We build bottling lines for small wineries, where empty glass still comes off the pallet by hand.
We need a depalletizer that takes empty bottles off a pallet one layer at a time and feeds them to the line.

1. Volume: 20 machines a year.
2. Pallets: 800 x 1,200 and 1,000 x 1,200 mm, 144 mm high, brought in on forks. Stacks are up to 2,150 mm high with the pallet. Allow 250 kg a layer and 1,000 kg a pallet.
3. Main bottle: 0.75 litre, 74 mm diameter, 300 mm high. Loose sheets up to 3 mm thick lie between layers and sometimes on top. They must be collected, and taken away only at pallet change.
4. A stack may stand 50 mm out of place in any direction.
5. Output: 3,000 bottles an hour.
6. Bottles leave upright, up to four abreast, at 1,050 mm above the floor, the height of the existing line, on the operator's left.
7. No side of a layer may be pressed with more than 400 N while it is centred or gathered.
8. Site: flat floor without pits, 5.5 x 4.0 m including hoses, under a 4.2 m ceiling. Machine mass up to 3.5 t.
9. Supply: 400 V three-phase, at most 7 kW installed; air at 6 bar. Electrical protection IP54.
10. If power or air fails, nothing that is lifted may drop more than 100 mm.
11. Guarding to EN 415-10, including the bottles' way out.
12. Maker: a packaging-machinery firm with its own machining, fabrication, painting and assembly. It has regular suppliers for castings, mouldings, extrusions, cut and formed metal, plastics, drives, pneumatics and controls.

**Design reasoning**

### What a layer asks for
The larger pallet holds 13 x 16 = 208 main bottles a layer, so 3,000 an hour leaves 250 s per layer. Speed is not the difficulty. Height is: the top layer of a full stack stands more than a metre above the line, and there may be no pit.

### Where the layer changes level
I compare three layouts.
- **Raise the pallet to a fixed high sweep.** With the platform at 290 mm, the top layer's base lies at 290 + 2,150 - 300 = 2,140 mm. Coming down 1,090 mm at 5 degrees, gentle enough for empty glass, takes about 12 m of conveyor. The site has 5.5 m.
- **Grip the bottles by the neck.** That takes 208 grippers and a new pattern for each bottle.
- **Sweep the layer sideways onto a table that rises to meet it, then sinks to 1,050 mm.** Plain walls push the glass. I take this one.

The head and table follow the stack down. The table's deck stops at 530 mm, while the last layer stands at 290 + 144 = 434 mm, so the pallet needs a lift too. Its 2,000 mm stroke also brings low layers up to 1,050 mm, where the table need not move. The price is a third hoist.

### Portal and hoists
A single column beside the pallet would carry the load's centre at least 0.6 m off its face. Two side frames, 1,530 wide, 3,620 high and 150 mm deep, take half the load each. At 20 a year they are laser-cut, folded and welded mainly from 4 mm S235, without dies. The inner header plates are 6 mm, because the hoist bearings sit near their free ends.

Lifting screws lose. Six of them, each more than 2 m long, would have to run true in frames of welded sheet, while chains take up such errors. Each lift therefore hangs on two 16B-1 chains over 19-tooth sprockets of 77.2 mm pitch radius.

| Lift | Estimated load | Available |
|---|---|---|
| Head | 615 kg, 6.0 kN | 550 N m / 0.0772 m = 7.1 kN |
| Table | 525 kg less 200 kg counterweight, 3.2 kN | 7.1 kN |
| Pallet | 1,205 kg, 11.8 kN | 1,030 N m / 0.0772 m = 13.3 kN |

All three use 1.5 kW brake gearmotors, at ratio 60 for head and table and 112 for the pallet. The table shuttles most, so it gets two 100 kg counterweights inside the columns. Balancing the pallet likewise would take about 700 kg and use up the mass allowance.

The shafts are C45, 40 mm and 50 mm for the pallet. On the circle left under the keyway, torsion is 65 and 60 MPa. A 40 mm pallet shaft would see 122 MPa. Bending by the chains comes on top; fatigue at the keyways has to be worked out before release.

An 800 mm pallet stands against the front stops, so its centre lies 645 mm from the chains. That moment, 9.81 kN x 0.645 m = 6.3 kN m, goes into rollers 700 mm apart, or 4.5 kN on each. They run in S355 channel tracks.

### Holding the load without power
Spring brakes hold each lift: the pallet's load asks 8.1 N m at the motor, and the brake gives 30. Two spring bolts per carriage also shoot into slotted rails when the air is dumped. The slots repeat every 80 mm, so a bolt that enters the first slot it meets stops the carriage within 80 mm.

### Gathering glass gently
A 40 mm cylinder at 6 bar pushes with 754 N, which is too much. At 2.5 bar it gives 314 N, so walls and centring bars have their own low-pressure line. The rear wall closes softly and its rod is then locked. At a friction of 0.4 the layer resists with 250 x 9.81 x 0.4 = 981 N. With the front wall's 314 N the locked rod carries 1,295 N. The lock holds 1,400 N, and the sweep drive gives 83 N m / 0.0368 m = 2,250 N.

Short strokes run in bronze bushes. The side walls hang 300 mm under their rods, and 264 N there makes 79 N m. In two bushes 50 mm long that means about 790 N at each edge, and at a friction of 0.15 some 475 N of drag: they would jam. These walls, and both 300 mm strokes, get ball bushes 118 mm long.

Lead-ins at 35 degrees under the centring bars find a stack 55 mm off at the front, 95 mm at the sides and 75 mm at the rear.

### Crossing to the table
The deck must stand within 5 mm of the sheet to take bottles, yet pass the front centring bar on its way up. It therefore rolls forward 150 mm on its carriage. An acetal mat belt of 8 mm pitch turns round a nose of 3 mm radius, leaving only 20 mm undriven before the conveyor's slats. Belt friction at 0.3 needs 2,450 x 0.3 x 0.0485 = 36 N m; the motor gives 83. Sweep, belt and conveyor share one type of 0.55 kW worm gearmotor.

### Sheets
Two grippers on rodless cylinders hold the sheet while its layer leaves, then draw it over a tray 50 mm deep. Seven sheets of 3 mm need 21 mm. Suction cups lift a cover sheet.

### Guards and the way out
The mesh fence reaches 2,170 mm. The conveyor leaves through a tunnel 850 mm long, with 328 mm clear above the slats. A light curtain closes the pallet opening, and an interlock the gate.

### Making and buying
Tubes and bars are sawn, plates laser-cut, and jig-drilled where threads or fits matter. Parts that touch or stand near bottles are mostly stainless 304. Drives, chains, bearings, rollers, cylinders, belts, mesh and switchgear are bought.

### Cables and air
Valve terminals ride on the head, head lift and table, so only a bus cable, air hoses and any motor cable reach them through energy chains. The pallet platform gets an air hose and a sensor lead. Motor cables run in a floor tray and up the far frame.

### Assembly and service
1. Stand and tie the side frames; fit the idlers, then the counterweights.
2. Lower in the pallet platform, table and head lift, in that order.
3. Fit top ties and shafts; thread the chains; fit the motors.
4. Level the carriages by the jack bolts.
5. Add conveyor, guards, cabinet and air set.

Screwed header lids open the chain drives. A cover on the operator's column gives access to its inside and to one idler's bolt.

### Check against the brief
The model that follows still lacks the changes named below; each of them holds up its release.
| Need | Verdict |
|---|---|
| 20 a year | Met; drilling jigs, but no dies or moulds |
| Pallets and loads | To be mended and tested; a 2,150 mm stack passes under the centring frame with only 32 mm to spare. Forks raised higher would knock glass down, so portal and head lift must reach 50 mm higher, and the pallet's stops and guides as well, or it could ride over them. With the 0.15 t of the slide named below, the pallet hoist lifts 13.3 kN, all it can, and must be geared an eighth lower, for 15.0 kN. The rear wall's rod lock has only 105 N in hand and must be tried on a 250 kg layer |
| Sheets | Tray holds them; holding the sheet during the sweep isn't shown: a 250 kg layer drags it with 981 N, and two 245 N jaws hold 392 N at a friction of 0.4. What the layer below holds back must be worked out, and the jaws strengthened to suit, then tested |
| 50 mm out of place | Missed; the lead-ins find a stack 55 mm off at the worst side, but a bar's 314 N cannot slide a 250 kg layer, which takes 981 N, nor 208 main bottles of 0.48 kg, which take 392 N. The pallet must ride, with its stops and guides, on a slide let into the height of the runners, which shifts it up to 50 mm each way until sensors find the layer true. For the last layer the centring frame must clear the shifted pallet, and the deck must meet its edge |
| 3,000 an hour | Met by calculation; about a minute a layer, against 192 s for the smaller pallet's 160 bottles. A pallet change must fit into the 130 s left while the last layer runs off; to be timed |
| Outlet | Met, 1,050 mm, four abreast, on the left of an operator at the cabinet |
| 400 N | Met by the cylinders, 314 N; missed where a lead-in, pressed down by the lift, has to shift a heavy layer, or one of main bottles with another on it, which takes 784 N; the slide must set it true before the frame comes down |
| Floor and ceiling | Met as drawn, about 4.7 x 3.6 m and 3.78 m high; 3.83 m with the taller portal. 0.8 m of length is left for moving the curtain out; the measured stopping time must show whether that is enough |
| 3.5 t | Estimated 3.1 t, the sum of the assemblies, and the slide may add 0.15 t; to be weighed |
| 7 kW | Met; motors 6.15 kW, 24 V supply at most 0.24 kW, which leaves 0.61 kW for the slide |
| IP54 | Missed; the braking resistor's cage is slotted. One sealed to IP54 must replace it; the rest to be tested |
| 100 mm drop | 80 mm by geometry; to be tested under load. A cover sheet can hang 343 mm above the next one by vacuum alone; how long the cups' check valves hold it is to be tested too |
| EN 415-10 | Tunnel length met, 850 mm for an opening up to 400 mm high; pallet opening missed until the curtain stands further out and a scanner watches the space behind it. The curtain's height and distance have to be worked out from the measured stopping time. The fence isn't shown high enough: the lower beams pass 0.2 m behind it and above its top, so it must be raised or moved out as EN ISO 13857 asks |

Weak spots I accept, must mend or must prove:
- The lower beams end 245 mm inside the curtain. At a hand speed of 2 m/s that leaves at most 0.12 s to stop. The curtain must move out as far as the measured stopping time and a reach over its top ask, and a scanner must keep the whole machine stopped while anyone stands behind it.
- The side walls stop 1,190 mm apart, so they guide a 1,187 mm layer without squeezing it.
- At rest a full pallet puts 5.9 kN on each catch bolt, 12 MPa in shear. Arresting a full pallet after a chain break needs a drop test, as does local bending of the track flanges. Even 80 mm of fall brings 0.95 kJ, so the force on bolts, rails and welds must be worked out first, and these strengthened or sprung to suit. A slack switch on every hoist chain must dump the air, or the bolts stay back.

design.py (build123d, millimetres) builds the pieces and their assembly, and ends with product, the parts list, where each made piece names the folder of its shop programs. Its other words: bodies: what moves as one, the first standing still; joins: how the copies of a body hold; joints: a tree, each at 0 in the pose drawn; stops: copies that meet at the end of a range; couples: gears, screws, belts and cables; cables: drawn only; order: each copy with the way it comes from, and how far; show: about six seconds of the product at work; carries: the load of its use; yearly: how many are made in a year; spec: the ratings, loads, sizes and flows of such a product; drives: what moves each axis; tools: tool points with their payload. Part 1 of 7:

FILE: design.py
"""Low-level sweep-off depalletizer for empty glass bottles.

X is the sweep, with the pallet at +X; Y runs across the portal; the origin lies on the floor,
on the centre line, in the conveyor-side face of the columns.
"""
import math
from contextlib import contextmanager
from functools import cache

from build123d import *


X, Y, Z = Vector(1, 0, 0), Vector(0, 1, 0), Vector(0, 0, 1)
NEAR, FAR = SIDES = (-1, 1)
CUT = Mode.SUBTRACT
STANDING = (Align.CENTER, Align.CENTER, Align.MIN)

# ---------------------------------------------------------------- stock and standard parts
TUBE_50, TUBE_100, TUBE_120 = (50, 50, 3), (100, 50, 3), (120, 60, 3)  # width, height, wall
FENCE_TUBE, FOOT_TUBE = (40, 40, 2), (35, 35, 3)
BEARER_TUBE, RUNNER_TUBE, SPACER_BAR = (100, 100, 4), (160, 80, 3), (20, 30)
TRACK = (65, 30, 6)  # channel for 52.5 combined rollers
FLOATING_TRACK = (75, 30, 6)  # the head lift's second track guides it across the portal only, and leaves it 5 each way along X
CARRIER = (100, 40, 8)  # channel
PITCH = {4: 0.7, 5: 0.8, 6: 1, 8: 1.25, 10: 1.5, 12: 1.75, 14: 2, 16: 2}
CLEAR = {4: 4.5, 5: 5.5, 6: 6.6, 8: 9, 10: 11, 12: 13.5, 14: 15.5, 16: 17.5}
HEXAGON = {6: (10, 4, 5.2), 8: (13, 5.3, 6.8), 10: (16, 6.4, 8.4), 12: (18, 7.5, 10.8), 14: (21, 8.8, 12.8), 16: (24, 10, 14.8)}  # flats, head, nut
BUTTON_HEAD = {4: (7.6, 2.2, 2.5), 5: (9.5, 2.75, 3), 6: (10.5, 3.3, 4), 8: (14, 4.4, 5)}  # across, high, key
KEY = {50: (14, 9, 5.5), 40: (12, 8, 5), 30: (8, 7, 4)}  # DIN 6885 by shaft: wide, high, sunk
FLANGE_UNIT = {50: (197, 115, 157, 16, 40, 55), 40: (175, 100, 144, 15, 36, 51), 30: (148, 80, 117, 13, 31, 40)}  # UCFL210, 208, 206: long, wide, holes, flange, boss, ring
UNIT_BOLT, UNIT_HOLE = {50: 16, 40: 14, 30: 14}, {50: 19, 40: 16, 30: 16}
CLINCH = {5: (6.4, 8.7, 2, 0.9), 6: (8.7, 11, 4, 0.9), 8: (10.5, 12.7, 5.5, 1.4)}  # self-clinching nuts: hole, across, high, shank
CYLINDER = {40: (54, 38, 6, 16, 10), 50: (65, 46.5, 8, 20, 12)}  # ISO 21287 by bore: square, holes, screw, rod, rod thread
CYLINDER_DEAD, PORT_L, ROD_PITCH = 45, 14, 1.25  # length without the stroke; push-in fittings; fine thread of piston and guide rods
LINE_BAR, LOW_BAR, CATCH_SPRING = 6, 2.5, 50  # the two air pressures; N
ROLLER_D, ROLLER_STUD, ROLLER_GAP, ROLLER_PLAY = 52.5, 16, 5, 0.5  # the gap lies between carriage and track; shims under a roller set its side play
LEAD_IN = 0.5  # chamfer on every shaft end
VALVE_PLATE, VALVE_SCREWS, VALVE_FOOT, VALVE_H = (260, 40, 8), [(i * 110, 0) for i in SIDES], 14, 60
G38 = (16.662, 1.337)  # ISO 228 G3/8: diameter, pitch
WASHER = {12: (13, 24, 2.5), 10: (10.5, 20, 2), 8: (8.4, 24, 2)}  # ISO 7089 M12 and M10, ISO 7093 M8: bore, across, thick
TOOTHED_WASHER, LUG_T = (8.4, 15, 0.8), 1.5  # DIN 6798 M8, on each earth lug
STOP_BLOCK, STOP_BOLTS, STOP_DEPTH = (50, 20, 50), (12.5, 37.5), 17  # end stop in a track: sizes, bolts along it, middle from the track's back
BUFFER_T, BUFFER_REACH = 10, 26.5  # its rubber face; from a roller's axis to that face at the end of travel

# ---------------------------------------------------------------- portal
FRAME_W, FRAME_H, FRAME_D, COLUMN_W, SKIN = 1530, 3620, 150, 290, 4
OUTER_Y, HEADER_Z, SOLE_T = 990, 3340, 12
INNER_Y, MID_X, WINDOW_W = OUTER_Y - FRAME_D, FRAME_W / 2, FRAME_W - 2 * COLUMN_W
COLUMN_X = (COLUMN_W / 2, FRAME_W - COLUMN_W / 2)
HOLLOW = FRAME_D - 2 * SKIN
INNER_HEADER_T = 6  # the hoists' bearings stand at this plate's free ends
INNER_HEADER_Y = INNER_Y + SKIN - INNER_HEADER_T
SOLE_Y, SOLE_END, SOLE_BOLT_Y = (730, 995), 40, 765
ANCHOR_X = (200, MID_X, 1480)  # holes for M16 floor anchors, which are set on site
FLOOR_TIE_X, FLOOR_TIE_L, FLOOR_TIE_BOLTS, SOCKET_D = (30, 1000), 1610, 25, 25
TOP_TIE_X, TOP_TIE_Z, TIE_PLATE, TOP_TIE_BOLTS = (400, 950), 3540, (140, 120, 8), 50
LID_T, LID_DEPTH, LID_FLANGE_L, LID_SCREW_X, LID_SCREW_Z = 3, 35, 1230, (250, 1280), 3600
FRONT_LID_BOLT_X = (1170, 1480)
LIFTING_EYE, EYE_RING, SIGHT_HOLE = (655, 3517, 60), (70, 12), (1375, 3520, 25)  # x, z, diameter; the ring's diameter and length
PEG_AT, PEG = (1350, 2740), (25, 260)  # on the face of the near right column: x and z; diameter and length
CHAIN_GATE = (66, 260)  # deep and high: the way out of a column for an idler
HAND_HOLE = ((52, 132), (2170, 2420))  # from the column's face, and from the floor: the counterweight's chain is pinned through it
SHROUD = (85, 40, 228, 3)  # round the idlers that stand out of the columns: wide, deep, high, thick
FLANGE_SCREW_Y = 30  # from the outer face
PLINTH_SCREW_Z, CABINET_SCREW_Z, APRON_SCREW_Z = (100, 500), (700, 1660), (100, 700, 1200)
COVER_X, COVER_Z, COVER_T = (44, 250), (20, 1033), 2
COVER_SCREWS = [(x, z) for x in (70, 232) for z in (60, 1000)] + [(232, 530)]
SERVICE_OPENING = (152, 640, 120, 660)  # x, z, wide, high
STRIP_X, STRIP_Z, STRIP_SCREWS = (200, 290), (1040, 1780), [(218, z) for z in (1112, 1430, 1750)]

# ---------------------------------------------------------------- the three chain hoists
HOIST_CHAIN = (25.4, 15.88, 17, 21, 33)  # ISO 606 16B-1: pitch, roller, inner width, plate height, width
HOIST_TEETH, CHAIN_Y, IDLER_Z = 19, 880, 142
HOIST_SHAFT = {"table": 40, "head": 40, "pallet": 50}  # for 550, 550 and 1030 N m
HOIST_R = HOIST_CHAIN[0] / 2 / math.sin(math.pi / HOIST_TEETH)
LIFTS = ("table", "head", "pallet")
HOIST_X = {"table": 57, "head": 1210, "pallet": FRAME_W - 57}
HOIST_PITCHES = {"table": 133, "head": 130, "pallet": 133}  # from shaft to idler
HOIST_Z = {lift: IDLER_Z + n * HOIST_CHAIN[0] for lift, n in HOIST_PITCHES.items()}
HOIST_SIDE = {"table": -1, "head": -1, "pallet": 1}  # the carriage hangs on the strand at this side of the shaft
BEARING_WAY = {"table": Z, "head": X, "pallet": Z}
HOIST_ENDS = {"through": (-1045, 1205), "blind": (-975, 1205)}  # the pallet's shaft ends inside the near header
HOIST_HUB, HOIST_KEY_L, HOIST_KEY_Y = (80, 45), 45, 1125
KEEPER_Y = CHAIN_Y - HOIST_CHAIN[2] / 2 + HOIST_KEY_L + 6  # a screw in the keyway's floor shuts each sprocket's key in
HOIST_FLANGE, BEVEL_DEPTH = (40, 70), 215  # half pitches of the gear motor's screws, and its depth
IDLER_LUG, IDLER_RING, IDLER_BOLT, IDLER_HOLE = (50, 170, 16), (-18.5, 20.5), 16, 26  # the hole in the column lets the bolt in
TRACK_X = {"table": (70,), "head": (245, FRAME_W - 245), "pallet": (FRAME_W - 70,)}
ROLLER_Z = {"table": (840, 1330), "head": (2760, 3250), "pallet": (130, 830)}
TRAVEL = {"table": (-520, 1680), "head": (-2200, 0), "pallet": (0, 2000)}
BUFFER_Z = {lift: (ROLLER_Z[lift][0] + TRAVEL[lift][0] - BUFFER_REACH, ROLLER_Z[lift][1] + TRAVEL[lift][1] + BUFFER_REACH) for lift in LIFTS}
CARRIAGE_Y, CARRIAGE_T = INNER_Y - TRACK[1] - ROLLER_GAP, 16  # outer face of the carriage plates
HANG_Z = {"table": 1160, "head": 3200, "pallet": 420}
LINK_T, LINK_REACH, LINK_BOLTS = 15, 45, 25  # chain anchor: thick, from chain to bolts, half pitch
ANCHOR_BAR, TAIL_Z, TAIL_SLOT = (40, 80), -115, 30  # the tail's bolt, under the anchor, and how far it takes up the chain
ANCHOR_LUG, LEVELLING, JACK_Z, JACK_T = 110, 8, 70, 16  # a jack bolt over the anchor's lug sets each chain so far up or down
HANG_X = {lift: HOIST_X[lift] + HOIST_SIDE[lift] * (HOIST_R + LINK_REACH) for lift in LIFTS}
WEIGHT, WEIGHT_Y, WEIGHT_Z = (260, 650, 75), 900, 2295  # a pair of 100 kg for the table
WEIGHT_BOLT = HOIST_X["table"] + HOIST_R + LINK_REACH - COLUMN_X[0]  # from the counterweight's middle
SHOE_T, SHOE_PLAY, SHOE_SCREWS = 12, 1, 90
SWITCH_X = {"table": 20, "head": 192.5, "pallet": FRAME_W - 20}
SWITCH_Z = {"table": (300, 3030), "head": (520, 3290), "pallet": (105, 2830)}
CONDUIT = (16, 1.5, 2300)  # for the lead of each upper switch: diameter, wall, length
SENSOR_D, SENSOR_FLAG = 18, (14, 80)  # the flag reaches so far past the sensor, and is so high
CATCH_D, CATCH_STROKE, CATCH_PITCH, CATCH_BLOCK, CATCH_SEAT = 25, 10, 80, 55, 50  # safety catches; the seat is from the carriage's outer face to the cylinder
CATCH_X = {"table": 140, "head": 140, "pallet": TRACK_X["pallet"][0] - TRACK[0]}  # table and head share a rail
CATCH_Z = {"table": 975, "head": 3135, "pallet": 80}
CATCH_PLAY, CATCH_TAP, CATCH_SLOT, CATCH_STRIP_T = 0.3, 18, (27, 60), 8  # a long slot gives the bolt time to drop in

# ---------------------------------------------------------------- cable ways
TRAY, RISER, RISER_X, RISER_Z = (160, 48, 1440), (100, 45, 1250), (160, 1370), (775, 2025)  # wide, deep, long
TRAY_X = FLOOR_TIE_X[1] - (TUBE_100[0] + TRAY[0]) / 2
TROUGH_Y, TROUGH_Z, BRACKET, BRACKET_SCREWS = 440, 3335, (50, 80, 44, 4), (32, 11)  # bracket: foot, leg, wide, thick
BRACKET_PAD = (36, 8)  # long, thick
DUCT, DUCT_Z, LOOP_OFF = (70, 50, 1050), {"head": 500, "table": 260, "pallet": 260}, 36  # up the columns' flanks; an energy chain's fixed end stands so far off them
LOOP_X = {"head": (COLUMN_W + LOOP_OFF, 520), "table": (-LOOP_OFF, -310), "pallet": (FRAME_W + LOOP_OFF, 1700), "sweep": (650, 45)}  # energy chains: the fixed end and the moving end
LOOP_Y, LOOP_Z, LOOP_D = {"head": 885, "table": 945, "pallet": 945}, {"head": 1660, "table": 1420, "pallet": 1420}, {"head": 48, "table": 48, "pallet": 30}
BRACKET_X = {"head": LOOP_X["head"][1] + 24, "table": LOOP_X["table"][1] - 24, "sweep": LOOP_X["sweep"][1] + 20}
BOX, BOX_AT, BOX_SCREWS = (240, 60, 30), (620, 240), 110  # sensor box inside the rear apron
RESISTOR, RESISTOR_AT, RESISTOR_SCREWS = (400, 120, 95), (830, 900), (185, 40)  # braking resistor in its cage, above it
ENTRY = (-1040, 60, 40)  # y, z and diameter of the hole in each side of the plinth

# ---------------------------------------------------------------- head lift and sweep
LEVEL = 2730  # the sheet under the layer that is swept
RAIL_X, RAIL_Y, RAIL_Z = (-340, 1650), 755, 3250
BEAM_X, BEAM_Z = (210, 2800), 2760
RAIL_OUT, RAIL_IN = RAIL_Y + TUBE_120[1] / 2, RAIL_Y - TUBE_120[1] / 2
POST_W, POST_Z = 70, (2700, 3310)
SWEEP_CHAIN = (19.05, 12.07, 11.7, 16, 21)  # ISO 606 12B-1
SWEEP_TEETH, SWEEP_PITCHES, SWEEP_CHAIN_Y, SWEEP_HUB = 12, 95, 640, (52, 35)
SWEEP_R = SWEEP_CHAIN[0] / 2 / math.sin(math.pi / SWEEP_TEETH)
SWEEP_X, SWEEP_Z = (-265, -265 + SWEEP_PITCHES * SWEEP_CHAIN[0]), 3375
SWEEP_TRAVEL = (-50, 1250)
SWEEP_PLATE, SWEEP_TIE = (-75, 220, 10), 195  # the plate's ends and the tie, from the shaft
RAIL_TIE, RAIL_TIE_Z = (50, 30, 3), SWEEP_Z - 10  # it lies between the strands of the sweep's chains, and leaves the upper one room to sag
SHAFT, SHAFT_SLOT = 30, 44  # all small shafts
TAKE_UP, TAKE_UP_LUG, TAKE_UP_AXIS = 22, (30, 22, 16), 10  # more than two links of the sweep's chains; the jack bolt's lug, and its axis off the plate
SWEEP_FLAG_X, SWEEP_FLAG_Z, SWEEP_FLAG_Y, SWEEP_FLAG = 50, (3300, 3345), 710, (40, 4)  # the head's flag for its two limit switches
UNIT_CLEAR = CLEAR[UNIT_BOLT[SHAFT]]
WORM_FLANGE, WORM_DEPTH, WORM_KEY_L = 55, 140, 70  # half pitch of the gear motor's screws
WORM_AXIS, WORM_KEY_AT = 85, 60  # from its mounting face

# ---------------------------------------------------------------- pushers: a cylinder between two guide rods
PUSH_BORE, ROD_D, ROD_SPAN, ROD_THREAD = 40, 20, 530, 12
BUSH_D, BUSH_L, BUSH_THREAD, BUSH_NOSE, BUSH_PLAY = 36, 40, 30, 10, 0.25
SPANNER_HOLE = (5, 4, 10)  # in each bush, for a hook spanner: diameter, depth, from its back
BALL_BUSH = (54, 10, 40, 118, 0.05)  # for the side walls, which hang far under their rods, and for the long strokes: flange square and thick, body across and long, play
BAR_W, BAR_T, BAR_GAP, BAR_LONG, BAR_SHORT = 80, 12, 5, 1160, 850
STROKE, SIDE_STROKE, LONG_STROKE = 50, 100, 300  # the long one closes on an 800 pallet
LOCK_PORT = 30  # air at this port frees a rod lock or the puller's brake; from the cylinder's end
WEB = CARRIER[2]
ROD_TAIL, ROD_RELIEF, BUSH_RELIEF = 10, 3, 2.5

# ---------------------------------------------------------------- head
HEAD_X, HEAD_L, HEAD_Y, HEAD_Z = -120, 1230, 585, (2810, 3325)
CHEEK_POST, CHEEK_CHAMFER, CHEEK_APRON = 60, 45, (320, 3110)  # apron: half length, lower edge
END_TUBE_Z, POST_L, SIDE_TUBE_X = 3230, 270, HEAD_X - HEAD_L / 2 + TUBE_100[1]
WALL_Z, WALL_H, WALL_T, WALL_LIP, SIDE_WALL_L = 2860, 210, 3, 15, 1040
CAGE = 1050  # open, along X
END_WEB = CAGE / 2 + WALL_T + BAR_T + BAR_GAP  # from the head's centre to the end carriers
SIDE_PUSH_Z, STRAP, STRAP_X = 3160, (40, 8), 370
HEAD_ROLLER_X, BOSS_D = (-200, 300), 50
DRAG_X, DRAG_Z, DRAG_T = -60, 3285, 10  # where the sweep chains pull
PICK_X, PICK_Z, CUP_X, CUP_Y, CUP_H, CUP_ARM = -35, 3235, 130, 330, 130, (40, 12)

# ---------------------------------------------------------------- centring frame
PALLET_X, PALLET = 1005, (1000, 1200, 144)  # ISO 6780 industrial pallet
CLAMP_X, CLAMP_Y, CLAMP_Z, PAD_T = (470, 1590), 675, 2530, 3  # the carriers' faces; the front one lets the table pass
SIDE_CLAMP_X = 960  # its guide rods pass between the columns
FLARE, FLARE_ANGLE = (70, 3), 35  # lead-in under each bar; with it the frame finds a stack that stands 55 off at the front, 95 at the sides and 75 at the rear
REAR_FLARE = (20, 3)  # short, since the stack comes in under it

# ---------------------------------------------------------------- sheet puller and tray
SLIP_SHEET, PULL_X, PULL_STROKE = 3, 2605, 1300  # at rest the grippers' throats stand over the tray's far end; they reach the sheet of an 800 pallet
ANVIL_Z = LEVEL - SLIP_SHEET
GRIPPER_Y, GRIPPER_STROKE, GRIPPER, GRIPPER_SCREWS = 420, 20, (44, 60), (14, -TRACK[0] / 2)  # the body is so square and so high
JAW, ANVIL_RAMP = (15, 24, 5), (35, 12)  # the jaw's reach, width and thickness; the anvil's reach, and how far its tip lies under its face
RODLESS, RODLESS_BORE, RODLESS_FOOT = (1500, 50, 40), 25, (22, 6)  # long, high, deep
SLIDER, SLIDER_SCREWS, PULL_PLATE = (120, 50, 17), (45, 12), (120, 89, 8)
PULL_Z, PULL_BAR_X = 2726, PULL_X + GRIPPER[0]
SLIDER_X, SLIDER_Y = PULL_BAR_X + TRACK[1] / 2, RAIL_IN - BRACKET_PAD[1] - RODLESS[2] - SLIDER[2]
SHEET_TRAY, SHEET_TIE_X = (1440, 50, 1050, 1.5), (2080, 2560)  # wide, deep, long, thick

# ---------------------------------------------------------------- table
DISCHARGE_Z, ARM_Z = 1050, (790, 890)
TABLE_X, TABLE_SIDE_Y, TABLE_SIDE_T, TABLE_SIDE_Z = (-845, 350), 675, 8, (935, 1085)
TABLE_BEARER_X, DECK_TRACK_X, DECK_ROLLER_X, APPROACH = (-640, 80), (-700, 210), (-620, -20), 150
DECK_ROLLER_Z = ARM_Z[0] + TUBE_100[1] + TRACK[0] / 2
DRUM_AT, DRUM_D, DRUM_WALL, DISC_T, LAGGING = (-710, 978), 80, 3, 8, (91, 38)  # the toothed lagging's diameter and teeth
BELT_T, BELT_W, BELT_GUIDE = 6, 1320, 12  # acetal mat, 8 pitch
BED_X, BED_T, BED_TUBE_X = (-805, 220), 2, (-590, -230, 130)
BED_Z = DISCHARGE_Z - BELT_T - BED_T
NOSE_R, NOSE_BAR, NOSE_BEAM, NOSE_SCREWS = 3, (264, 28, 8), 30, 80  # the bar's length, height and seat for its screws
NOSE_AT = (TABLE_X[0] + BELT_T + NOSE_R, DISCHARGE_Z - BELT_T - NOSE_R)  # the belt carries to 20 short of the first slat
NOSE_Y, NOSE_SCREW_Z = [i * (NOSE_BAR[0] + 1) for i in range(-2, 3)], BED_Z - 12
BELT_ROLLER, TAIL_SLOT_X = (60, 3, 20), 8  # diameter, wall and spindle; the tail's slot takes up one row of the belt
SNUB_AT, TAIL_AT = (-626, 950), (240, DISCHARGE_Z - BELT_T - BELT_ROLLER[0] / 2)
DEAD_PLATE = (85, 35, 4)  # wide, deep, thick
PANEL_X, PANEL_Z, PANEL_T, PANEL_SCREW_X, PANEL_SCREW_Z = (-845, 175), (1055, 1200), 2, (-765, -335, 95), 1070
CLEAR_EYE, EYE_WINDOW = (-816, 1068), 14
APPROACH_BORE, APPROACH_X, APPROACH_Z = 50, -600, 880

# ---------------------------------------------------------------- pallet platform
BEARER_X, BEARER_Z, RUNNER_Y = (700, 1310, HANG_X["pallet"]), 80, (-520, 0, 520)  # the last bearer lies under the chains
ARM_BEAM_Z, ARM_FOOT = (75, 185), (120, 110)  # each arm clears the floor tie; its feet, so wide and so high, reach down to the bearers
ARM_RIB, ARM_RIB_Z = (16, 70, 490), 275  # outside each arm, beside its chain: thick, wide, high; its middle
PLATFORM_Z = BEARER_Z + BEARER_TUBE[1] / 2 + RUNNER_TUBE[0]
PALLET_STOP = (80, 200, 10)  # a stack of 2150 passes under the centring frame, lifted on its forks
PALLET_GUIDE, PALLET_GUIDE_Y, PALLET_GUIDE_Z, PALLET_FLARE = (900, 44, 10), 606, PLATFORM_Z + 40, (200, 34)  # long, wide, thick; its mouth is so long, and so much wider

# ---------------------------------------------------------------- discharge conveyor
CONVEYOR_X, CONVEYOR_W, CONVEYOR_Y, CONVEYOR_Z, CONVEYOR_T = -1038, 376, (-900, 2090), (790, 1049), 4
SLAT, SLAT_HINGE, LANES, LANE_PITCH = (88.9, 38.1, 4), (42, 9.5), 4, 91.5  # ISO 4348 slat chain: wide, pitch, thick; its hinge, under the slat
WHEEL_D, WHEEL_TEETH, WHEEL_Y, WHEEL_KEY_L = 128, 21, (-820, 2010), 360
WHEEL_Z = DISCHARGE_Z - SLAT[2] - WHEEL_D / 2
LANE_X = [(i - (LANES - 1) / 2) * LANE_PITCH for i in range(LANES)]
SPACER_Y, BED_RAIL, BED_RAIL_Y, RAIL_TOE = (-660, 180, 1030, 1880), (6, 20), (-750, 1930), (15, 4)  # a toe at each end of a rail keeps its strip on
WEAR_STRIP, WEAR_GROWTH, HINGE_WAY = (20, 12), 15, 44  # a strip each side of the way in which the hinges run; room for it to grow
BED_RAIL_Z = DISCHARGE_Z - SLAT[2] - WEAR_STRIP[1] / 2 - BED_RAIL[1]
BED_RAIL_X = [x + i * (HINGE_WAY + WEAR_STRIP[0]) / 2 for x in LANE_X for i in SIDES]
RETURN_Y, RETURN_D = (-450, 170, 790, 1410), 20  # the chains hang free between the last bar and the drive, which takes up their slack
BEARING_PAD = (150, 80, 12)
LEG_Y, LEG_Z, LEG_BRACE = (-860, 1500), (70, 900), (150, 270)  # brace: high, centre
SENSOR_TAB = (40, 70, 6)
LEG_CAP_T, RAIL_POST, GUIDE_D, GUIDE_Z = 16, (30, 8, 300), 12, (1110, 1220)
POST_FOOT = GUIDE_Z[1] + 30 - RAIL_POST[2]
OUTER_POST_Y, INNER_POST_Y, STUB_POST_Y, TABLE_GAP = (-600, 250, 1100, 1850), (800, 1100, 1850), -715, 690  # the inner guides leave only the table's width open
GUIDE_MOUTH, GUIDE_LEAD = (50, 30, 20), 60  # beyond the table the inner guide begins bent outward: length, radius, angle; where it runs straight
END_POST_X, END_POST_Z, END_POST_SCREW_Z = 100, (960, 1150), (980, 1020)
END_PLATE_T, TRANSFER_W = 3, 49  # the end plate's flange lies level with the slats, and 3 from them
DRIVE_GUARD_Y, CONVEYOR_EARTH, FULL_EYE_Y = 1750, (1440, 820), 960  # the drive end lies outside the fence
DRIVE_GUARD_DEPTH, DRIVE_GUARD_SCREWS = 30, [(y, CONVEYOR_Z[0] + 20) for y in (1790, 1950)]
TUNNEL_Y, TUNNEL_Z, TUNNEL_T, TUNNEL_SCREW_Z = (1080, 1930), (1030, 1380), 1.5, (1070, 1230)  # 850 long, as EN 415-10 asks of an opening up to 400 high
TUNNEL_W = CONVEYOR_W + 2 * (RAIL_POST[1] + TUNNEL_T)
COLLAR_Z, COLLAR_DEPTH, COLLAR_GAP = (775, 1495), 25, 5  # the plate that shuts the fence round it

# ---------------------------------------------------------------- cabinet
CABINET_Z, CABINET_H, CABINET_BACK, DOOR_Y, DOOR_D, DOOR_GAP, SHEET = 580, 1200, -930, -1180, 20, 2, 2
SHIM = (40, 3)  # cabinet, plinth and rear apron go in between the columns with room to spare, and are shimmed at each screw
CABINET_W = WINDOW_W - 2 * SHIM[1]
CABINET_D, CABINET_LIP = CABINET_BACK - DOOR_Y - DOOR_D - DOOR_GAP, 30
RIM, RIM_INSET, DOOR_SEAL = 15, 13, (12, 7.5)  # the rim presses the door's foam seal from 7.5 to 5
LOCK_CAM, LOCK_SQUARE, LOCK_DEPTH = (26, 20, 4), 8, DOOR_D + DOOR_GAP + SHEET  # cam: reach, wide, thick
PLINTH_Y, APRON_H, APRON_D = -1150, 1258, 50
CONTROL_D = 22  # IEC 60947-5-1 controls, in 22.5 holes
CONTROLS = {(MID_X + (i - 1.5) * 70, z): name for z, row in ((1274, ["Selector"] * 4), (1147, ["Blue button", "Green button", "Red button", "White button"]),
                                                             (1020, ["Selector", "Selector", "Blue button", "Stop button"])) for i, name in enumerate(row)}
SCREEN_AT, SCREEN, SCREEN_CUTOUT, SCREEN_SCREWS = (MID_X, 1565), (200, 150), (160, 110), (90, 65)
ISOLATOR_AT, LOCK_AT = (400, 1135), [(341, 1685), (341, 675)]
HINGE_Z, HINGE_Y, HINGE_BAR = (760, 1600), (DOOR_Y + 12, DOOR_Y + 45), (12, 6, 56)
HINGE_SCREWS, HINGE_AXIS = [(y, z) for y in HINGE_Y for z in (-18, 18)], (DOOR_Y + 28, 7)  # the axis: y, and out from the side
ISOLATOR_SCREWS = [(0, i * 24) for i in SIDES]
BEACON_AT, BEACON_D, BEACON_TIERS = (780, -1100), 70, (137, 189, 242, 295, 406)  # tiers: heights above the roof
GLAND_Y, GLAND_X = -1030, [MID_X + 60 * i for i in (*range(-6, 8), -7)]
GLANDS = {25: GLAND_X[1:12:2] + GLAND_X[12::2], 16: GLAND_X[:12:2] + GLAND_X[13:14]}  # by thread: motors, supply and resistor; signals and earth
VENT_Y, VENT_Z, VENT_FRAME, VENT_CUTOUT, VENT_SCREWS = -1066, {"Filter fan": 900, "Outlet filter": 1480}, 148, 124, 67
FAN_DEPTH = 60
BACKPLATE, BACKPLATE_STUDS, STUD_D, STUD_L = (850, 1100, 3), (390, 515), 25, 12
EARTH_AT = {"shell": (-1060, 680), "door": (1150, 700), NEAR: (1050, -950), FAR: (-20, 950)}  # earth bosses on cabinet and sole plates
DIN_RAIL_Z, DIN_RAIL_L, DIN_SCREW_X = (1590, 1370, 1080, 780), 800, [190 * i for i in range(-2, 3)]  # EN 60715 rail 35 x 7.5
SWITCHGEAR = {  # wide, high, deep; rail; places along it
    "Breaker": ((54, 90, 70), 0, [-340 + 56 * i for i in range(8)]), "Contactor": ((45, 85, 95), 0, [110, 158]), "Power supply": ((60, 125, 120), 0, [300]),
    "Circuit protector": ((45, 90, 100), 0, [230]),
    "PLC": ((130, 100, 75), 1, [-290]), "IO module": ((70, 100, 75), 1, [-188, -116]), "Safety relay": ((45, 100, 115), 1, [150]),
    "Brake relay": ((27, 80, 70), 1, [-50 + 30 * i for i in range(6)]),
    "Hoist inverter": ((80, 190, 140), 2, [-300, -180, -60]), "Small inverter": ((72, 145, 130), 2, [60, 180, 300]),
    "Terminal block": ((210, 55, 48), 3, [-262, -50, 162]), "Earth bar": ((100, 42, 36), 3, [325])}
INVERTERS, END_CLAMP = [(name, k) for name in ("Hoist inverter", "Small inverter") for k in range(3)], (8, 45, 32)
SWITCHGEAR["End clamp"] = (END_CLAMP, 2, [SWITCHGEAR[name][2][k] + i * (SWITCHGEAR[name][0][0] + END_CLAMP[0]) / 2 for name, k in INVERTERS for i in SIDES])
PLUG_AT, PLUG = (2300, -1150), (76, 170)  # IEC 60309 plug, 32 A, five poles: across, long

# ---------------------------------------------------------------- air set
STAND_X, STAND_Y, STAND_H, STAND_T, STAND_TOE = (-215, 110), (-1205, -1035), 95, 4, 25
RECEIVER_AT, RECEIVER, DRAIN_AT = (15, -1120), (160, 550), (-165, -1140)
FILTER_AT, FILTER_SCREWS = (-1085, 490), 30  # y and z on the plinth's side
TEE_AT, TEE = (-75, 640), (24, 35)  # push-in tee: across, arm
FILTER_KNOBS = {"Filter knob": (-38, 10), "Valve knob": (-35, -62)}

# ---------------------------------------------------------------- guards
BAR = FENCE_TUBE[0]
FENCE_Z, FIELD, WINDOW_FIELD, HATCH_FIELD = 100, 975, 500, 590  # a field is the mesh between two rails
FENCE_H = 2 * FIELD + 3 * BAR
FRONT_W, FLANK_W, BAY_W, REAR_W, CORNER_W = 1560, 1390, 1070, 760, 300
FENCE_Y, OPENING_X = OUTER_Y + BAR / 2, BAR - FRONT_W + REAR_W / 2  # the opening is the conveyor's way out
LEFT_X, BEND_Y, REAR_Y = BAR / 2 - FRONT_W, FLANK_W - FENCE_Y, 2 * FLANK_W - FENCE_Y - BAR
GATE_GAP, GATE_HINGE_Z, KNOB_Z, INTERLOCK_Z, INTERLOCK_SCREWS = 10, (550, 1800), 1220, 1400, 40
FENCE_BOLT_Z, TAB, TAB_X = (376, 1600, 1950), (55, 70, 6), 70
FENCE_WALL, ACCESS = FENCE_TUBE[2], {8: 20, 5: 12}  # screws clamp one wall, and are reached through the other
GUARD_Z = {NEAR: CABINET_Z + CABINET_H, FAR: SOLE_T + APRON_H}
GUARD_SCREW_Z = {NEAR: (1995, 3120), FAR: [GUARD_Z[FAR] + z - FENCE_Z for z in FENCE_BOLT_Z[:2]]}
GUARD_TAB_X, GUARD_TAB_Z = 200, (1995, 3150)
GUARD_X, SILL_BOLT_Z = [MID_X + i * (BAY_W - BAR) / 2 for i in SIDES], (FENCE_BOLT_Z[0], 700)  # the sill panel shuts the way under the conveyor
FLANGE_SCREW_Z = {NEAR: PLINTH_SCREW_Z + CABINET_SCREW_Z, FAR: APRON_SCREW_Z}
WIRE_D, WIRE_PITCH, PAIR_PITCH, PAIR_GAP, MESH_OFFSET = 2.5, 20, 125, 12, 12
FOOT, FOOT_L, FOOT_BOLTS, BAY_X = (190, 75, 10), 410, 68, 1505
CURTAIN, CURTAIN_SCREWS = (30, 35, 1500), FENCE_BOLT_Z[:2]

# ---------------------------------------------------------------- the goods
BOTTLE, BOTTLE_PITCH, LAYER, QUEUE = (74, 300), 74.2, (13, 16), (4, 17)  # a 0.75 litre Bordeaux bottle
LAYER_Z, QUEUE_Y = PLATFORM_Z + PALLET[2] + BOTTLE[1] + SLIP_SHEET, -150


# ================================================================ sketches that many pieces use
def box_section(w, h, wall):
    with BuildSketch() as s:
        RectangleRounded(w, h, 1.5 * wall)
        RectangleRounded(w - 2 * wall, h - 2 * wall, 0.5 * wall, mode=CUT)
    return s.sketch


def channel_section(w, h, wall):
    """The back lies on y = 0, the flanges point to +y."""
    with BuildSketch() as s:
        Rectangle(w, h, align=(Align.CENTER, Align.MIN))
        with Locations((0, wall)):
            Rectangle(w - 2 * wall, h, align=(Align.CENTER, Align.MIN), mode=CUT)
    return s.sketch


def folded_section(outside, t, plane=Plane.XY):
    """Sheet of thickness t, bent square with an inner radius of t; its outside follows the points, turning left."""
    points = [Vector(*p) for p in outside]
    lefts = [Z.cross(b - a).normalized() * t for a, b in zip(points, points[1:])]
    inside = [points[0] + lefts[0], *(p + a + b for p, a, b in zip(points[1:], lefts, lefts[1:])), points[-1] + lefts[-1]]
    with BuildSketch(plane) as s:
        Polygon(*points, *reversed(inside), align=None)
        for bends, radius in ((inside[1:-1], t), (points[1:-1], 2 * t)):
            fillet([s.vertices().sort_by_distance(bend)[0] for bend in bends], radius)
    return s.sketch


def u_section(w, depth, t, plane=Plane.XY):
    return folded_section([(-w / 2, depth), (-w / 2, 0), (w / 2, 0), (w / 2, depth)], t, plane)


def outline(points, radius=0):
    with BuildSketch() as s:
        Polygon(*points, align=None)
        if radius:
            fillet(s.vertices(), radius)
    return s.sketch


def field(x, y, plane=Plane.XY, radius=0):
    """A rectangle between two x and two y."""
    with BuildSketch(plane) as s:
        with Locations((sum(x) / 2, sum(y) / 2)):
            RectangleRounded(abs(x[1] - x[0]), abs(y[1] - y[0]), radius) if radius else Rectangle(abs(x[1] - x[0]), abs(y[1] - y[0]))
    return s.sketch


def discs(d, points=((0, 0),), plane=Plane.XY):
    with BuildSketch(plane) as s:
        with Locations(*points):
            Circle(d / 2)
    return s.sketch


def slots(d, length, points, angle=0, plane=Plane.XY):
    with BuildSketch(plane) as s:
        with Locations(*points):
            SlotOverall(length, d, rotation=angle)
    return s.sketch


def hexagon(flats, plane=Plane.XY):
    with BuildSketch(plane) as s:
        RegularPolygon(flats / 2, 6, major_radius=False)
    return s.sketch


def half_section(points):
    """Radius and height, to be revolved about Z."""
    with BuildSketch(Plane.XZ) as s:
        Polygon(*points, align=None)
    return s.sketch


def pierce(sketch, reach=400):
    """Cuts a sketch through the piece that is being built, to both sides."""
    extrude(sketch, reach, both=True, mode=CUT)


def level(z):
    return Plane.XY.offset(z)


def corners(dx, dy, x=0, y=0):
    return [(x + i * dx, y + j * dy) for i in SIDES for j in SIDES]


def about(size):
    return -size / 2, size / 2


def span(ends):
    return ends[1] - ends[0]


def tube(section, length):
    with BuildPart() as p:
        extrude(box_section(*section), length)
    return p.part


def flat_bar(w, t, length):
    with BuildPart() as p:
        Box(w, t, length, align=STANDING)
    return p.part


def round_bar(d, length):
    with BuildPart() as p:
        Cylinder(d / 2, length, align=STANDING)
    return p.part


def round_tube(d, wall, length):
    with BuildPart() as p:
        Cylinder(d / 2, length, align=STANDING)
        Cylinder(d / 2 - wall, length, align=STANDING, mode=CUT)
    return p.part


def bearing_bolts(bore, x=0, y=0, upright=False):
    half = FLANGE_UNIT[bore][2] / 2
    return [(x, y + i * half) if upright else (x + i * half, y) for i in SIDES]


def rod_holes(plane, rod, points):
    """For a rod and the four screws round it."""
    _, pitch, screw, _, _ = CYLINDER[PUSH_BORE]
    pierce(discs(rod + 4, points, plane))
    pierce(discs(CLEAR[screw], [hole for point in points for hole in corners(pitch / 2, pitch / 2, *point)], plane))


def keyed_shaft(d, ends, keyways):
    """Bright bar along Z; the keyways, given by their ends, face +X."""
    wide, _, sunk = KEY[d]
    with BuildPart() as p:
        extrude(discs(d, plane=level(ends[0])), span(ends))
        chamfer(p.edges().filter_by(GeomType.CIRCLE), LEAD_IN)
        for keyway in keyways:
            extrude(slots(wide, abs(span(keyway)), [(0, sum(keyway) / 2)], 90, Plane.YZ.offset(d / 2 - sunk)), sunk, mode=CUT)
    return p.part


def around(centre, length):
    return centre - length / 2, centre + length / 2


# ================================================================ portal
def make_sole_plate():
    with BuildPart() as p:
        extrude(field((-SOLE_END, FRAME_W + SOLE_END), SOLE_Y, radius=10), SOLE_T)
        pierce(discs(CLEAR[16], [(x, SOLE_BOLT_Y) for x in ANCHOR_X]))
        pierce(discs(10, [(x + i * FLOOR_TIE_BOLTS, SOLE_BOLT_Y) for x in FLOOR_TIE_X for i in SIDES]))
    return p.part


def face_screws(s, k):
    """What is screwed to the face of column k on side s: x and z, by thread."""
    tabs = [((TAB_X, FRAME_W - TAB_X)[k], z) for z in FENCE_BOLT_Z[::2]]
    if (s, k) == (NEAR, 0):
        return {8: tabs + [(GUARD_TAB_X, z) for z in GUARD_TAB_Z], 6: COVER_SCREWS + STRIP_SCREWS}
    return {8: tabs + [(GUARD_X[k], z) for z in GUARD_SCREW_Z[s]]}


def column_shell(s, k):
    """Folded outside of a column, with holes for clinch nuts; the face lies on y = 0."""
    def across(x):
        return -s * (x - COLUMN_X[k])

    with BuildPart() as p:
        extrude(u_section(COLUMN_W, FRAME_D - SKIN, SKIN, level(SOLE_T)), HEADER_Z - SOLE_T)
        pierce(field((FRAME_D - SKIN - CHAIN_GATE[0], FRAME_D), (0, CHAIN_GATE[1]), Plane.YZ))
        extrude(discs(CLINCH[6][0], [(FLANGE_SCREW_Y, z) for z in FLANGE_SCREW_Z[s]], Plane.YZ), across(MID_X), mode=CUT)
        pierce(discs(IDLER_HOLE, [(across(HOIST_X[LIFTS[2 * k]]), IDLER_Z)], Plane.XZ), SKIN)
        for d, points in face_screws(s, k).items():
            pierce(discs(CLINCH[d][0], [(across(x), z) for x, z in points], Plane.XZ), SKIN)
        if k == 0:
            extrude(field(*HAND_HOLE, Plane.YZ, 20), across(MID_X), mode=CUT)
        if (s, k) == (NEAR, 0):
            x, z, wide, high = SERVICE_OPENING
            pierce(field(around(across(x), wide), around(z, high), Plane.XZ, 20), SKIN)
    return p.part


def make_service_column_shell():
    return column_shell(NEAR, 0)


def make_near_column_shell():
    return column_shell(NEAR, 1)


def make_far_left_column_shell():
    return column_shell(FAR, 0)


def make_far_right_column_shell():
    return column_shell(FAR, 1)


def column_back(x, lifts):
    with BuildPart() as p:
        extrude(field(around(x, COLUMN_W - SKIN), (SOLE_T, HEADER_Z)), SKIN)
        pierce(discs(SENSOR_D, [(SWITCH_X[lift], z) for lift in lifts for z in SWITCH_Z[lift]]))
    return p.part


def make_left_column_back():
    return column_back(COLUMN_X[0], ["table", "head"])


def make_right_column_back():
    return column_back(COLUMN_X[1], ["pallet"])


def header_plate(shafts, bearings, bolts=(), front=False, t=SKIN):
    with BuildPart() as p:
        extrude(field((0, FRAME_W), (HEADER_Z, FRAME_H)), t)
        for lift in shafts:
            bore, x, z = HOIST_SHAFT[lift], HOIST_X[lift], HOIST_Z[lift]
            pierce(discs(bore + 4, [(x, z)]))
            if bearings:
                pierce(discs(CLEAR[UNIT_BOLT[bore]], bearing_bolts(bore, x, z, BEARING_WAY[lift] == Z)))
        if bolts:
            pierce(discs(CLEAR[12], bolts))
        if front:
            pierce(discs(CLEAR[8], [(x, LID_SCREW_Z) for x in FRONT_LID_BOLT_X]))
            pierce(discs(SIGHT_HOLE[2], [SIGHT_HOLE[:2]]))
        else:
            pierce(discs(CLEAR[6], [(x, LID_SCREW_Z) for x in LID_SCREW_X]))
        pierce(discs(LIFTING_EYE[2], [LIFTING_EYE[:2]]))
    return p.part


def make_front_header_plate():
    return header_plate(LIFTS[:2], bearings=True, front=True)


def make_inner_header_plate():
    return header_plate(LIFTS, bearings=True, bolts=[(x + i * TOP_TIE_BOLTS, TOP_TIE_Z) for x in TOP_TIE_X for i in SIDES], t=INNER_HEADER_T)


def make_rear_header_plate():
    return header_plate(LIFTS, bearings=False, bolts=[bolt for lift in LIFTS for bolt in corners(*HOIST_FLANGE, HOIST_X[lift], HOIST_Z[lift])])


def make_eye_ring():
    return round_tube(EYE_RING[0], (EYE_RING[0] - LIFTING_EYE[2]) / 2, EYE_RING[1])


def make_column_peg():
    return round_bar(*PEG)


def make_header_end():
    with BuildPart() as p:
        extrude(field(about(HOLLOW - CHAIN_GATE[0]), (HEADER_Z, FRAME_H - LID_T)), SKIN)
    return p.part


def make_soffit():
    with BuildPart() as p:
        extrude(field(around(MID_X, WINDOW_W), (INNER_Y + SKIN, OUTER_Y - SKIN)), SKIN)
        pierce(field((HOIST_X["head"] - HOIST_R - 25, FRAME_W), around(CHAIN_Y, 50), radius=8))  # the head's chain passes here
    return p.part


def header_lid(front):
    """It lies upside down. Its flanges stop short of the bearings; behind the front plate, which has none at its right end, one runs on."""
    with BuildPart() as p:
        extrude(u_section(HOLLOW, LID_DEPTH, LID_T, Plane.YZ), FRAME_W / 2, both=True)
        for j in SIDES:
            bolted = front and j > 0
            for i, end in zip(SIDES, (LID_FLANGE_L / 2, FRAME_W / 2 - 10 if bolted else LID_FLANGE_L / 2)):
                pierce(field((i * end, i * FRAME_W), (j * (HOLLOW / 2 - 3 * LID_T), j * HOLLOW)))
            d, xs = (8, FRONT_LID_BOLT_X) if bolted else (6, LID_SCREW_X)
            extrude(discs(CLINCH[d][0], [(x - MID_X, FRAME_H - LID_SCREW_Z) for x in xs], Plane.XZ), -j * HOLLOW, mode=CUT)
    return p.part


def make_header_lid():
    return header_lid(front=False)


def make_front_header_lid():
    return header_lid(front=True)


def track(ends, buffers=(), section=TRACK):
    """The end stops' holes lie beyond the rollers' travel, in both flanges, so that one piece serves either side."""
    with BuildPart() as p:
        extrude(level(ends[0]) * channel_section(*section), span(ends))
        for i, z in zip(SIDES, buffers):
            pierce(discs(CLEAR[10], [(STOP_DEPTH, z + i * (BUFFER_T + bolt)) for bolt in STOP_BOLTS], Plane.YZ))
    return p.part


def make_table_track():
    return track((SOLE_T, HEADER_Z), BUFFER_Z["table"])


def make_head_track():
    return track((SOLE_T, HEADER_Z), BUFFER_Z["head"])


def make_floating_track():
    return track((SOLE_T, HEADER_Z), section=FLOATING_TRACK)


def make_pallet_track():
    return track((SOLE_T, HEADER_Z), BUFFER_Z["pallet"])


def make_stop_block():
    with BuildPart() as p:
        Box(*STOP_BLOCK, align=STANDING)
        extrude(discs(10, [(0, z) for z in STOP_BOLTS], Plane.YZ.offset(STOP_BLOCK[0] / 2)), -22, mode=CUT)
    return p.part


def make_buffer():
    with BuildPart() as p:
        extrude(field(about(STOP_BLOCK[0]), about(STOP_BLOCK[1]), radius=2), BUFFER_T)
    return p.part


def catch_slots(*lifts):
    """The heights of the slots over the whole travel of these lifts, and the ends of their rail."""
    low, high = min(CATCH_Z[lift] + TRAVEL[lift][0] for lift in lifts), max(CATCH_Z[lift] + TRAVEL[lift][1] for lift in lifts)
    heights = [high - k * CATCH_PITCH for k in range(math.ceil((high - low) / CATCH_PITCH) + 1)]
    return heights, (heights[-1] - CATCH_SLOT[1], high + CATCH_SLOT[1])


def make_catch_rail():
    heights, ends = catch_slots("table", "head")
    with BuildPart() as p:
        extrude(u_section(*TRACK[:2], SKIN, level(ends[0])), span(ends))
        pierce(slots(*CATCH_SLOT, [(0, z) for z in heights], 90, Plane.XZ))
    return p.part


def make_pallet_catch_rail():
    """Stitch welded by one edge to the flange of the pallet's track, once that is on its column."""
    heights, ends = catch_slots("pallet")
    with BuildPart() as p:
        extrude(field(about(TRACK[0]), ends, radius=3), CATCH_STRIP_T)
        pierce(slots(*CATCH_SLOT, [(0, z) for z in heights], 90))
    return p.part


def make_idler_shroud():
    wide, deep, high, t = SHROUD
    with BuildPart() as p:
        extrude(u_section(wide, deep, t), high)
    return p.part


def make_conduit():
    return round_tube(*CONDUIT)


def tray(wide, deep, length):
    with BuildPart() as p:
        extrude(u_section(wide, deep, SHEET), length / 2, both=True)
    return p.part


def make_cable_tray():
    return tray(*TRAY)


def make_cable_riser():
    return tray(*RISER)


def make_cable_duct():
    return tray(*DUCT)


def make_chain_trough():
    return tray(*TRAY[:2], span(SWEEP_X) - 2 * SWEEP_TIE - RAIL_TIE[0])


def bracket_screws(x, y=0, way=1):
    return [(x + way * BRACKET_SCREWS[0], y + i * BRACKET_SCREWS[1]) for i in SIDES]


def make_chain_bracket():
    foot, leg, wide, t = BRACKET
    with BuildPart() as p:
        extrude(folded_section([(0, leg), (0, 0), (foot, 0)], t), wide / 2, both=True)
        pierce(discs(CLEAR[6], bracket_screws(0), Plane.XZ))
    return p.part


def make_bracket_pad():
    with BuildPart() as p:
        extrude(field(around(BRACKET_SCREWS[0], BRACKET_PAD[0]), about(BRACKET[2]), radius=3), BRACKET_PAD[1])
        pierce(discs(6, bracket_screws(0)))
    return p.part


def make_idler_lug():
    wide, high, t = IDLER_LUG
    with BuildPart() as p:
        extrude(field(about(wide), (SOLE_T, SOLE_T + high)), t)
        pierce(discs(IDLER_BOLT, [(0, IDLER_Z)]))
    return p.part


def make_floor_tie():
    with BuildPart() as p:
        extrude(box_section(*TUBE_100), FLOOR_TIE_L / 2, both=True)
        pierce(discs(CLEAR[10], corners(FLOOR_TIE_BOLTS, SOLE_BOLT_Y), Plane.XZ))
        extrude(discs(SOCKET_D, corners(FLOOR_TIE_BOLTS, SOLE_BOLT_Y), Plane.XZ), TUBE_100[1], mode=CUT)  # the bolts' heads sit inside
    return p.part


def make_top_tie():
    return tube(TUBE_100, 2 * (INNER_HEADER_Y - TIE_PLATE[2]))


def make_tie_plate():
    with BuildPart() as p:
        extrude(field(about(TIE_PLATE[0]), about(TIE_PLATE[1]), radius=8), TIE_PLATE[2])
        pierce(discs(CLEAR[12], [(i * TOP_TIE_BOLTS, 0) for i in SIDES]))
    return p.part


def make_service_cover():
    with BuildPart() as p:
        extrude(field(COVER_X, COVER_Z, radius=3), COVER_T)
        pierce(discs(CLEAR[6], COVER_SCREWS))
        pierce(discs(CLEAR[8], [(TAB_X, FENCE_BOLT_Z[0])]))
    return p.part


def make_cabinet_strip():
    with BuildPart() as p:
        extrude(field(STRIP_X, STRIP_Z, radius=3), COVER_T)
        pierce(discs(CLEAR[6], STRIP_SCREWS))
    return p.part


def make_rear_apron():
    with BuildPart() as p:
        extrude(u_section(CABINET_W, APRON_D, SHEET, level(SOLE_T)), APRON_H)
        pierce(discs(CLEAR[6], [(FLANGE_SCREW_Y, z) for z in APRON_SCREW_Z], Plane.YZ), WINDOW_W)
        pierce(field(around(MID_X - TRAY_X, TRAY[0]), (-20, 70), Plane.XZ, 20))  # cable way
        pierce(discs(CLEAR[5], [(MID_X - BOX_AT[0] + i * BOX_SCREWS, BOX_AT[1]) for i in SIDES], Plane.XZ))
        pierce(discs(CLEAR[6], corners(*RESISTOR_SCREWS, MID_X - RESISTOR_AT[0], RESISTOR_AT[1]), Plane.XZ))
    return p.part


def make_shim():
    size, t = SHIM
    with BuildPart() as p:
        extrude(field(about(size), about(size), radius=3), t)
        pierce(discs(CLEAR[6]))
    return p.part

# ================================================================ hoists
def hoist_shaft(d, ends):
    """The sprockets' keyways are long, so that their keys go in beside the hubs and slide under them."""
    start = CHAIN_Y - HOIST_CHAIN[2] / 2
    with BuildPart() as p:
        add(keyed_shaft(d, ends, [(s * start, s * (start + 2 * HOIST_KEY_L + 5)) for s in SIDES] + [around(HOIST_KEY_Y, 2 * HOIST_KEY_L)]))
        extrude(discs(6, [(0, s * KEEPER_Y) for s in SIDES], Plane.YZ.offset(d / 2 - KEY[d][2])), -14, mode=CUT)
    return p.part


def make_hoist_shaft():
    return hoist_shaft(HOIST_SHAFT["table"], HOIST_ENDS["through"])


def make_pallet_hoist_shaft():
    return hoist_shaft(HOIST_SHAFT["pallet"], HOIST_ENDS["blind"])


def chain_plate(lug, ends):
    """Stands between the chain's side plates, with a lug toward +X; a chain's end is pinned to it at each of `ends`, given in pitches."""
    pins, half = [k * HOIST_CHAIN[0] for k in ends], HOIST_CHAIN[3] / 2
    with BuildSketch() as s:
        add(field((-half, LINK_REACH + 20), lug, radius=8))
        add(field((-half, half), (min(lug[0], min(pins) - 13), max(lug[1], max(pins) + 13)), radius=8))
        add(discs(8.4, [(0, z) for z in pins]), mode=CUT)
    return s.sketch


def make_chain_anchor():
    with BuildPart() as p:
        extrude(chain_plate(about(ANCHOR_BAR[1] + 6), (-2, 2)), LINK_T)
        pierce(discs(CLEAR[12], [(LINK_REACH, i * LINK_BOLTS) for i in SIDES]))
    return p.part


def make_lift_anchor():
    """It slides in its slots under the jack bolt, until the carriage hangs level and both chains carry."""
    with BuildPart() as p:
        extrude(chain_plate(about(ANCHOR_LUG), (3,)), LINK_T)
        pierce(slots(CLEAR[14], CLEAR[14] + 2 * LEVELLING, [(LINK_REACH, i * LINK_BOLTS) for i in SIDES], 90))
    return p.part


def make_chain_tail():
    """Holds the end of the return strand, and slides up in its slot to take up the chain; a washer spans the slot."""
    with BuildPart() as p:
        extrude(chain_plate(around(TAIL_Z, TAIL_SLOT + 44), (-5,)), LINK_T)
        pierce(slots(CLEAR[14], CLEAR[14] + TAIL_SLOT, [(LINK_REACH, TAIL_Z)], 90))
    return p.part


def make_anchor_spacer():
    high = CHAIN_Y - LINK_T / 2 - CARRIAGE_Y
    with BuildPart() as p:
        extrude(field(about(ANCHOR_BAR[0]), (TAIL_Z - ANCHOR_BAR[0] / 2, JACK_Z)), high)
        pierce(discs(CLEAR[12], [(0, i * LINK_BOLTS) for i in SIDES]))
        extrude(discs(12, [(0, TAIL_Z)], level(high)), -25, mode=CUT)
    return p.part


def make_jack_plate():
    """Welded on the anchor spacer; the carriage rests on the jack bolt that it carries."""
    with BuildPart() as p:
        extrude(field(about(ANCHOR_BAR[0]), (-40, 14), radius=3), JACK_T)
        pierce(discs(12))
    return p.part


def make_anchor_packer():
    with BuildPart() as p:
        Box(*ANCHOR_BAR, WEIGHT_Y - CHAIN_Y - LINK_T / 2, align=STANDING)
        pierce(discs(CLEAR[12], [(0, i * LINK_BOLTS) for i in SIDES]))
    return p.part


def make_counterweight():
    wide, high, t = WEIGHT
    with BuildPart() as p:
        extrude(field(about(wide), about(high), radius=5), t)
        extrude(discs(12, [(WEIGHT_BOLT, i * LINK_BOLTS) for i in SIDES], level(t)), -25, mode=CUT)
        for i in SIDES:
            pierce(discs(8, [(j * SHOE_SCREWS, t / 2) for j in SIDES], Plane.XZ.offset(i * high / 2)), 20)
    return p.part


def make_weight_shoe():
    """Bears in the four corners of the column, and leaves room for the chains and the clinch nuts."""
    half, y = COLUMN_W / 2 - SKIN - SHOE_PLAY, (INNER_Y + SKIN + SHOE_PLAY, OUTER_Y - SKIN - SHOE_PLAY)
    with BuildPart() as p:
        extrude(field((-half, half), y, radius=6), SHOE_T)
        pierce(field(about(WEIGHT[0]), (INNER_Y, WEIGHT_Y + 2), radius=3))
        pierce(field(about(240), around(y[1], 20), radius=3))
        for i in SIDES:
            pierce(field(around(i * half, 14), around(OUTER_Y - FLANGE_SCREW_Y, 24), radius=3))
        pierce(discs(CLEAR[8], [(i * SHOE_SCREWS, WEIGHT_Y + WEIGHT[2] / 2) for i in SIDES]))
    return p.part


def carriage_plate(points, lift, t=CARRIAGE_T, x=None, hung=True, catch=True):
    with BuildPart() as p:
        extrude(outline(points, 10), t)
        pierce(discs(ROLLER_STUD, [(x or TRACK_X[lift][-1], z) for z in ROLLER_Z[lift]]))
        if hung:
            pierce(discs(12, [(HANG_X[lift], HANG_Z[lift] + i * LINK_BOLTS) for i in SIDES]))
        if catch:  # the catch bolt runs in the plate, and its cylinder is screwed to it
            pitch, screw = CYLINDER[PUSH_BORE][1:3]
            pierce(discs(CATCH_D, [(CATCH_X[lift], CATCH_Z[lift])]))
            pierce(discs(CLEAR[screw], corners(pitch / 2, pitch / 2, CATCH_X[lift], CATCH_Z[lift])))
    return p.part


# ================================================================ head lift
def make_rail():
    return tube(TUBE_120, span(RAIL_X))


def sweep_buffers():
    return HEAD_ROLLER_X[0] + SWEEP_TRAVEL[0] - BUFFER_REACH, HEAD_ROLLER_X[1] + SWEEP_TRAVEL[1] + BUFFER_REACH


def make_sweep_track():
    return track(RAIL_X, sweep_buffers())


def make_lower_beam():
    return tube(TUBE_120, span(BEAM_X))
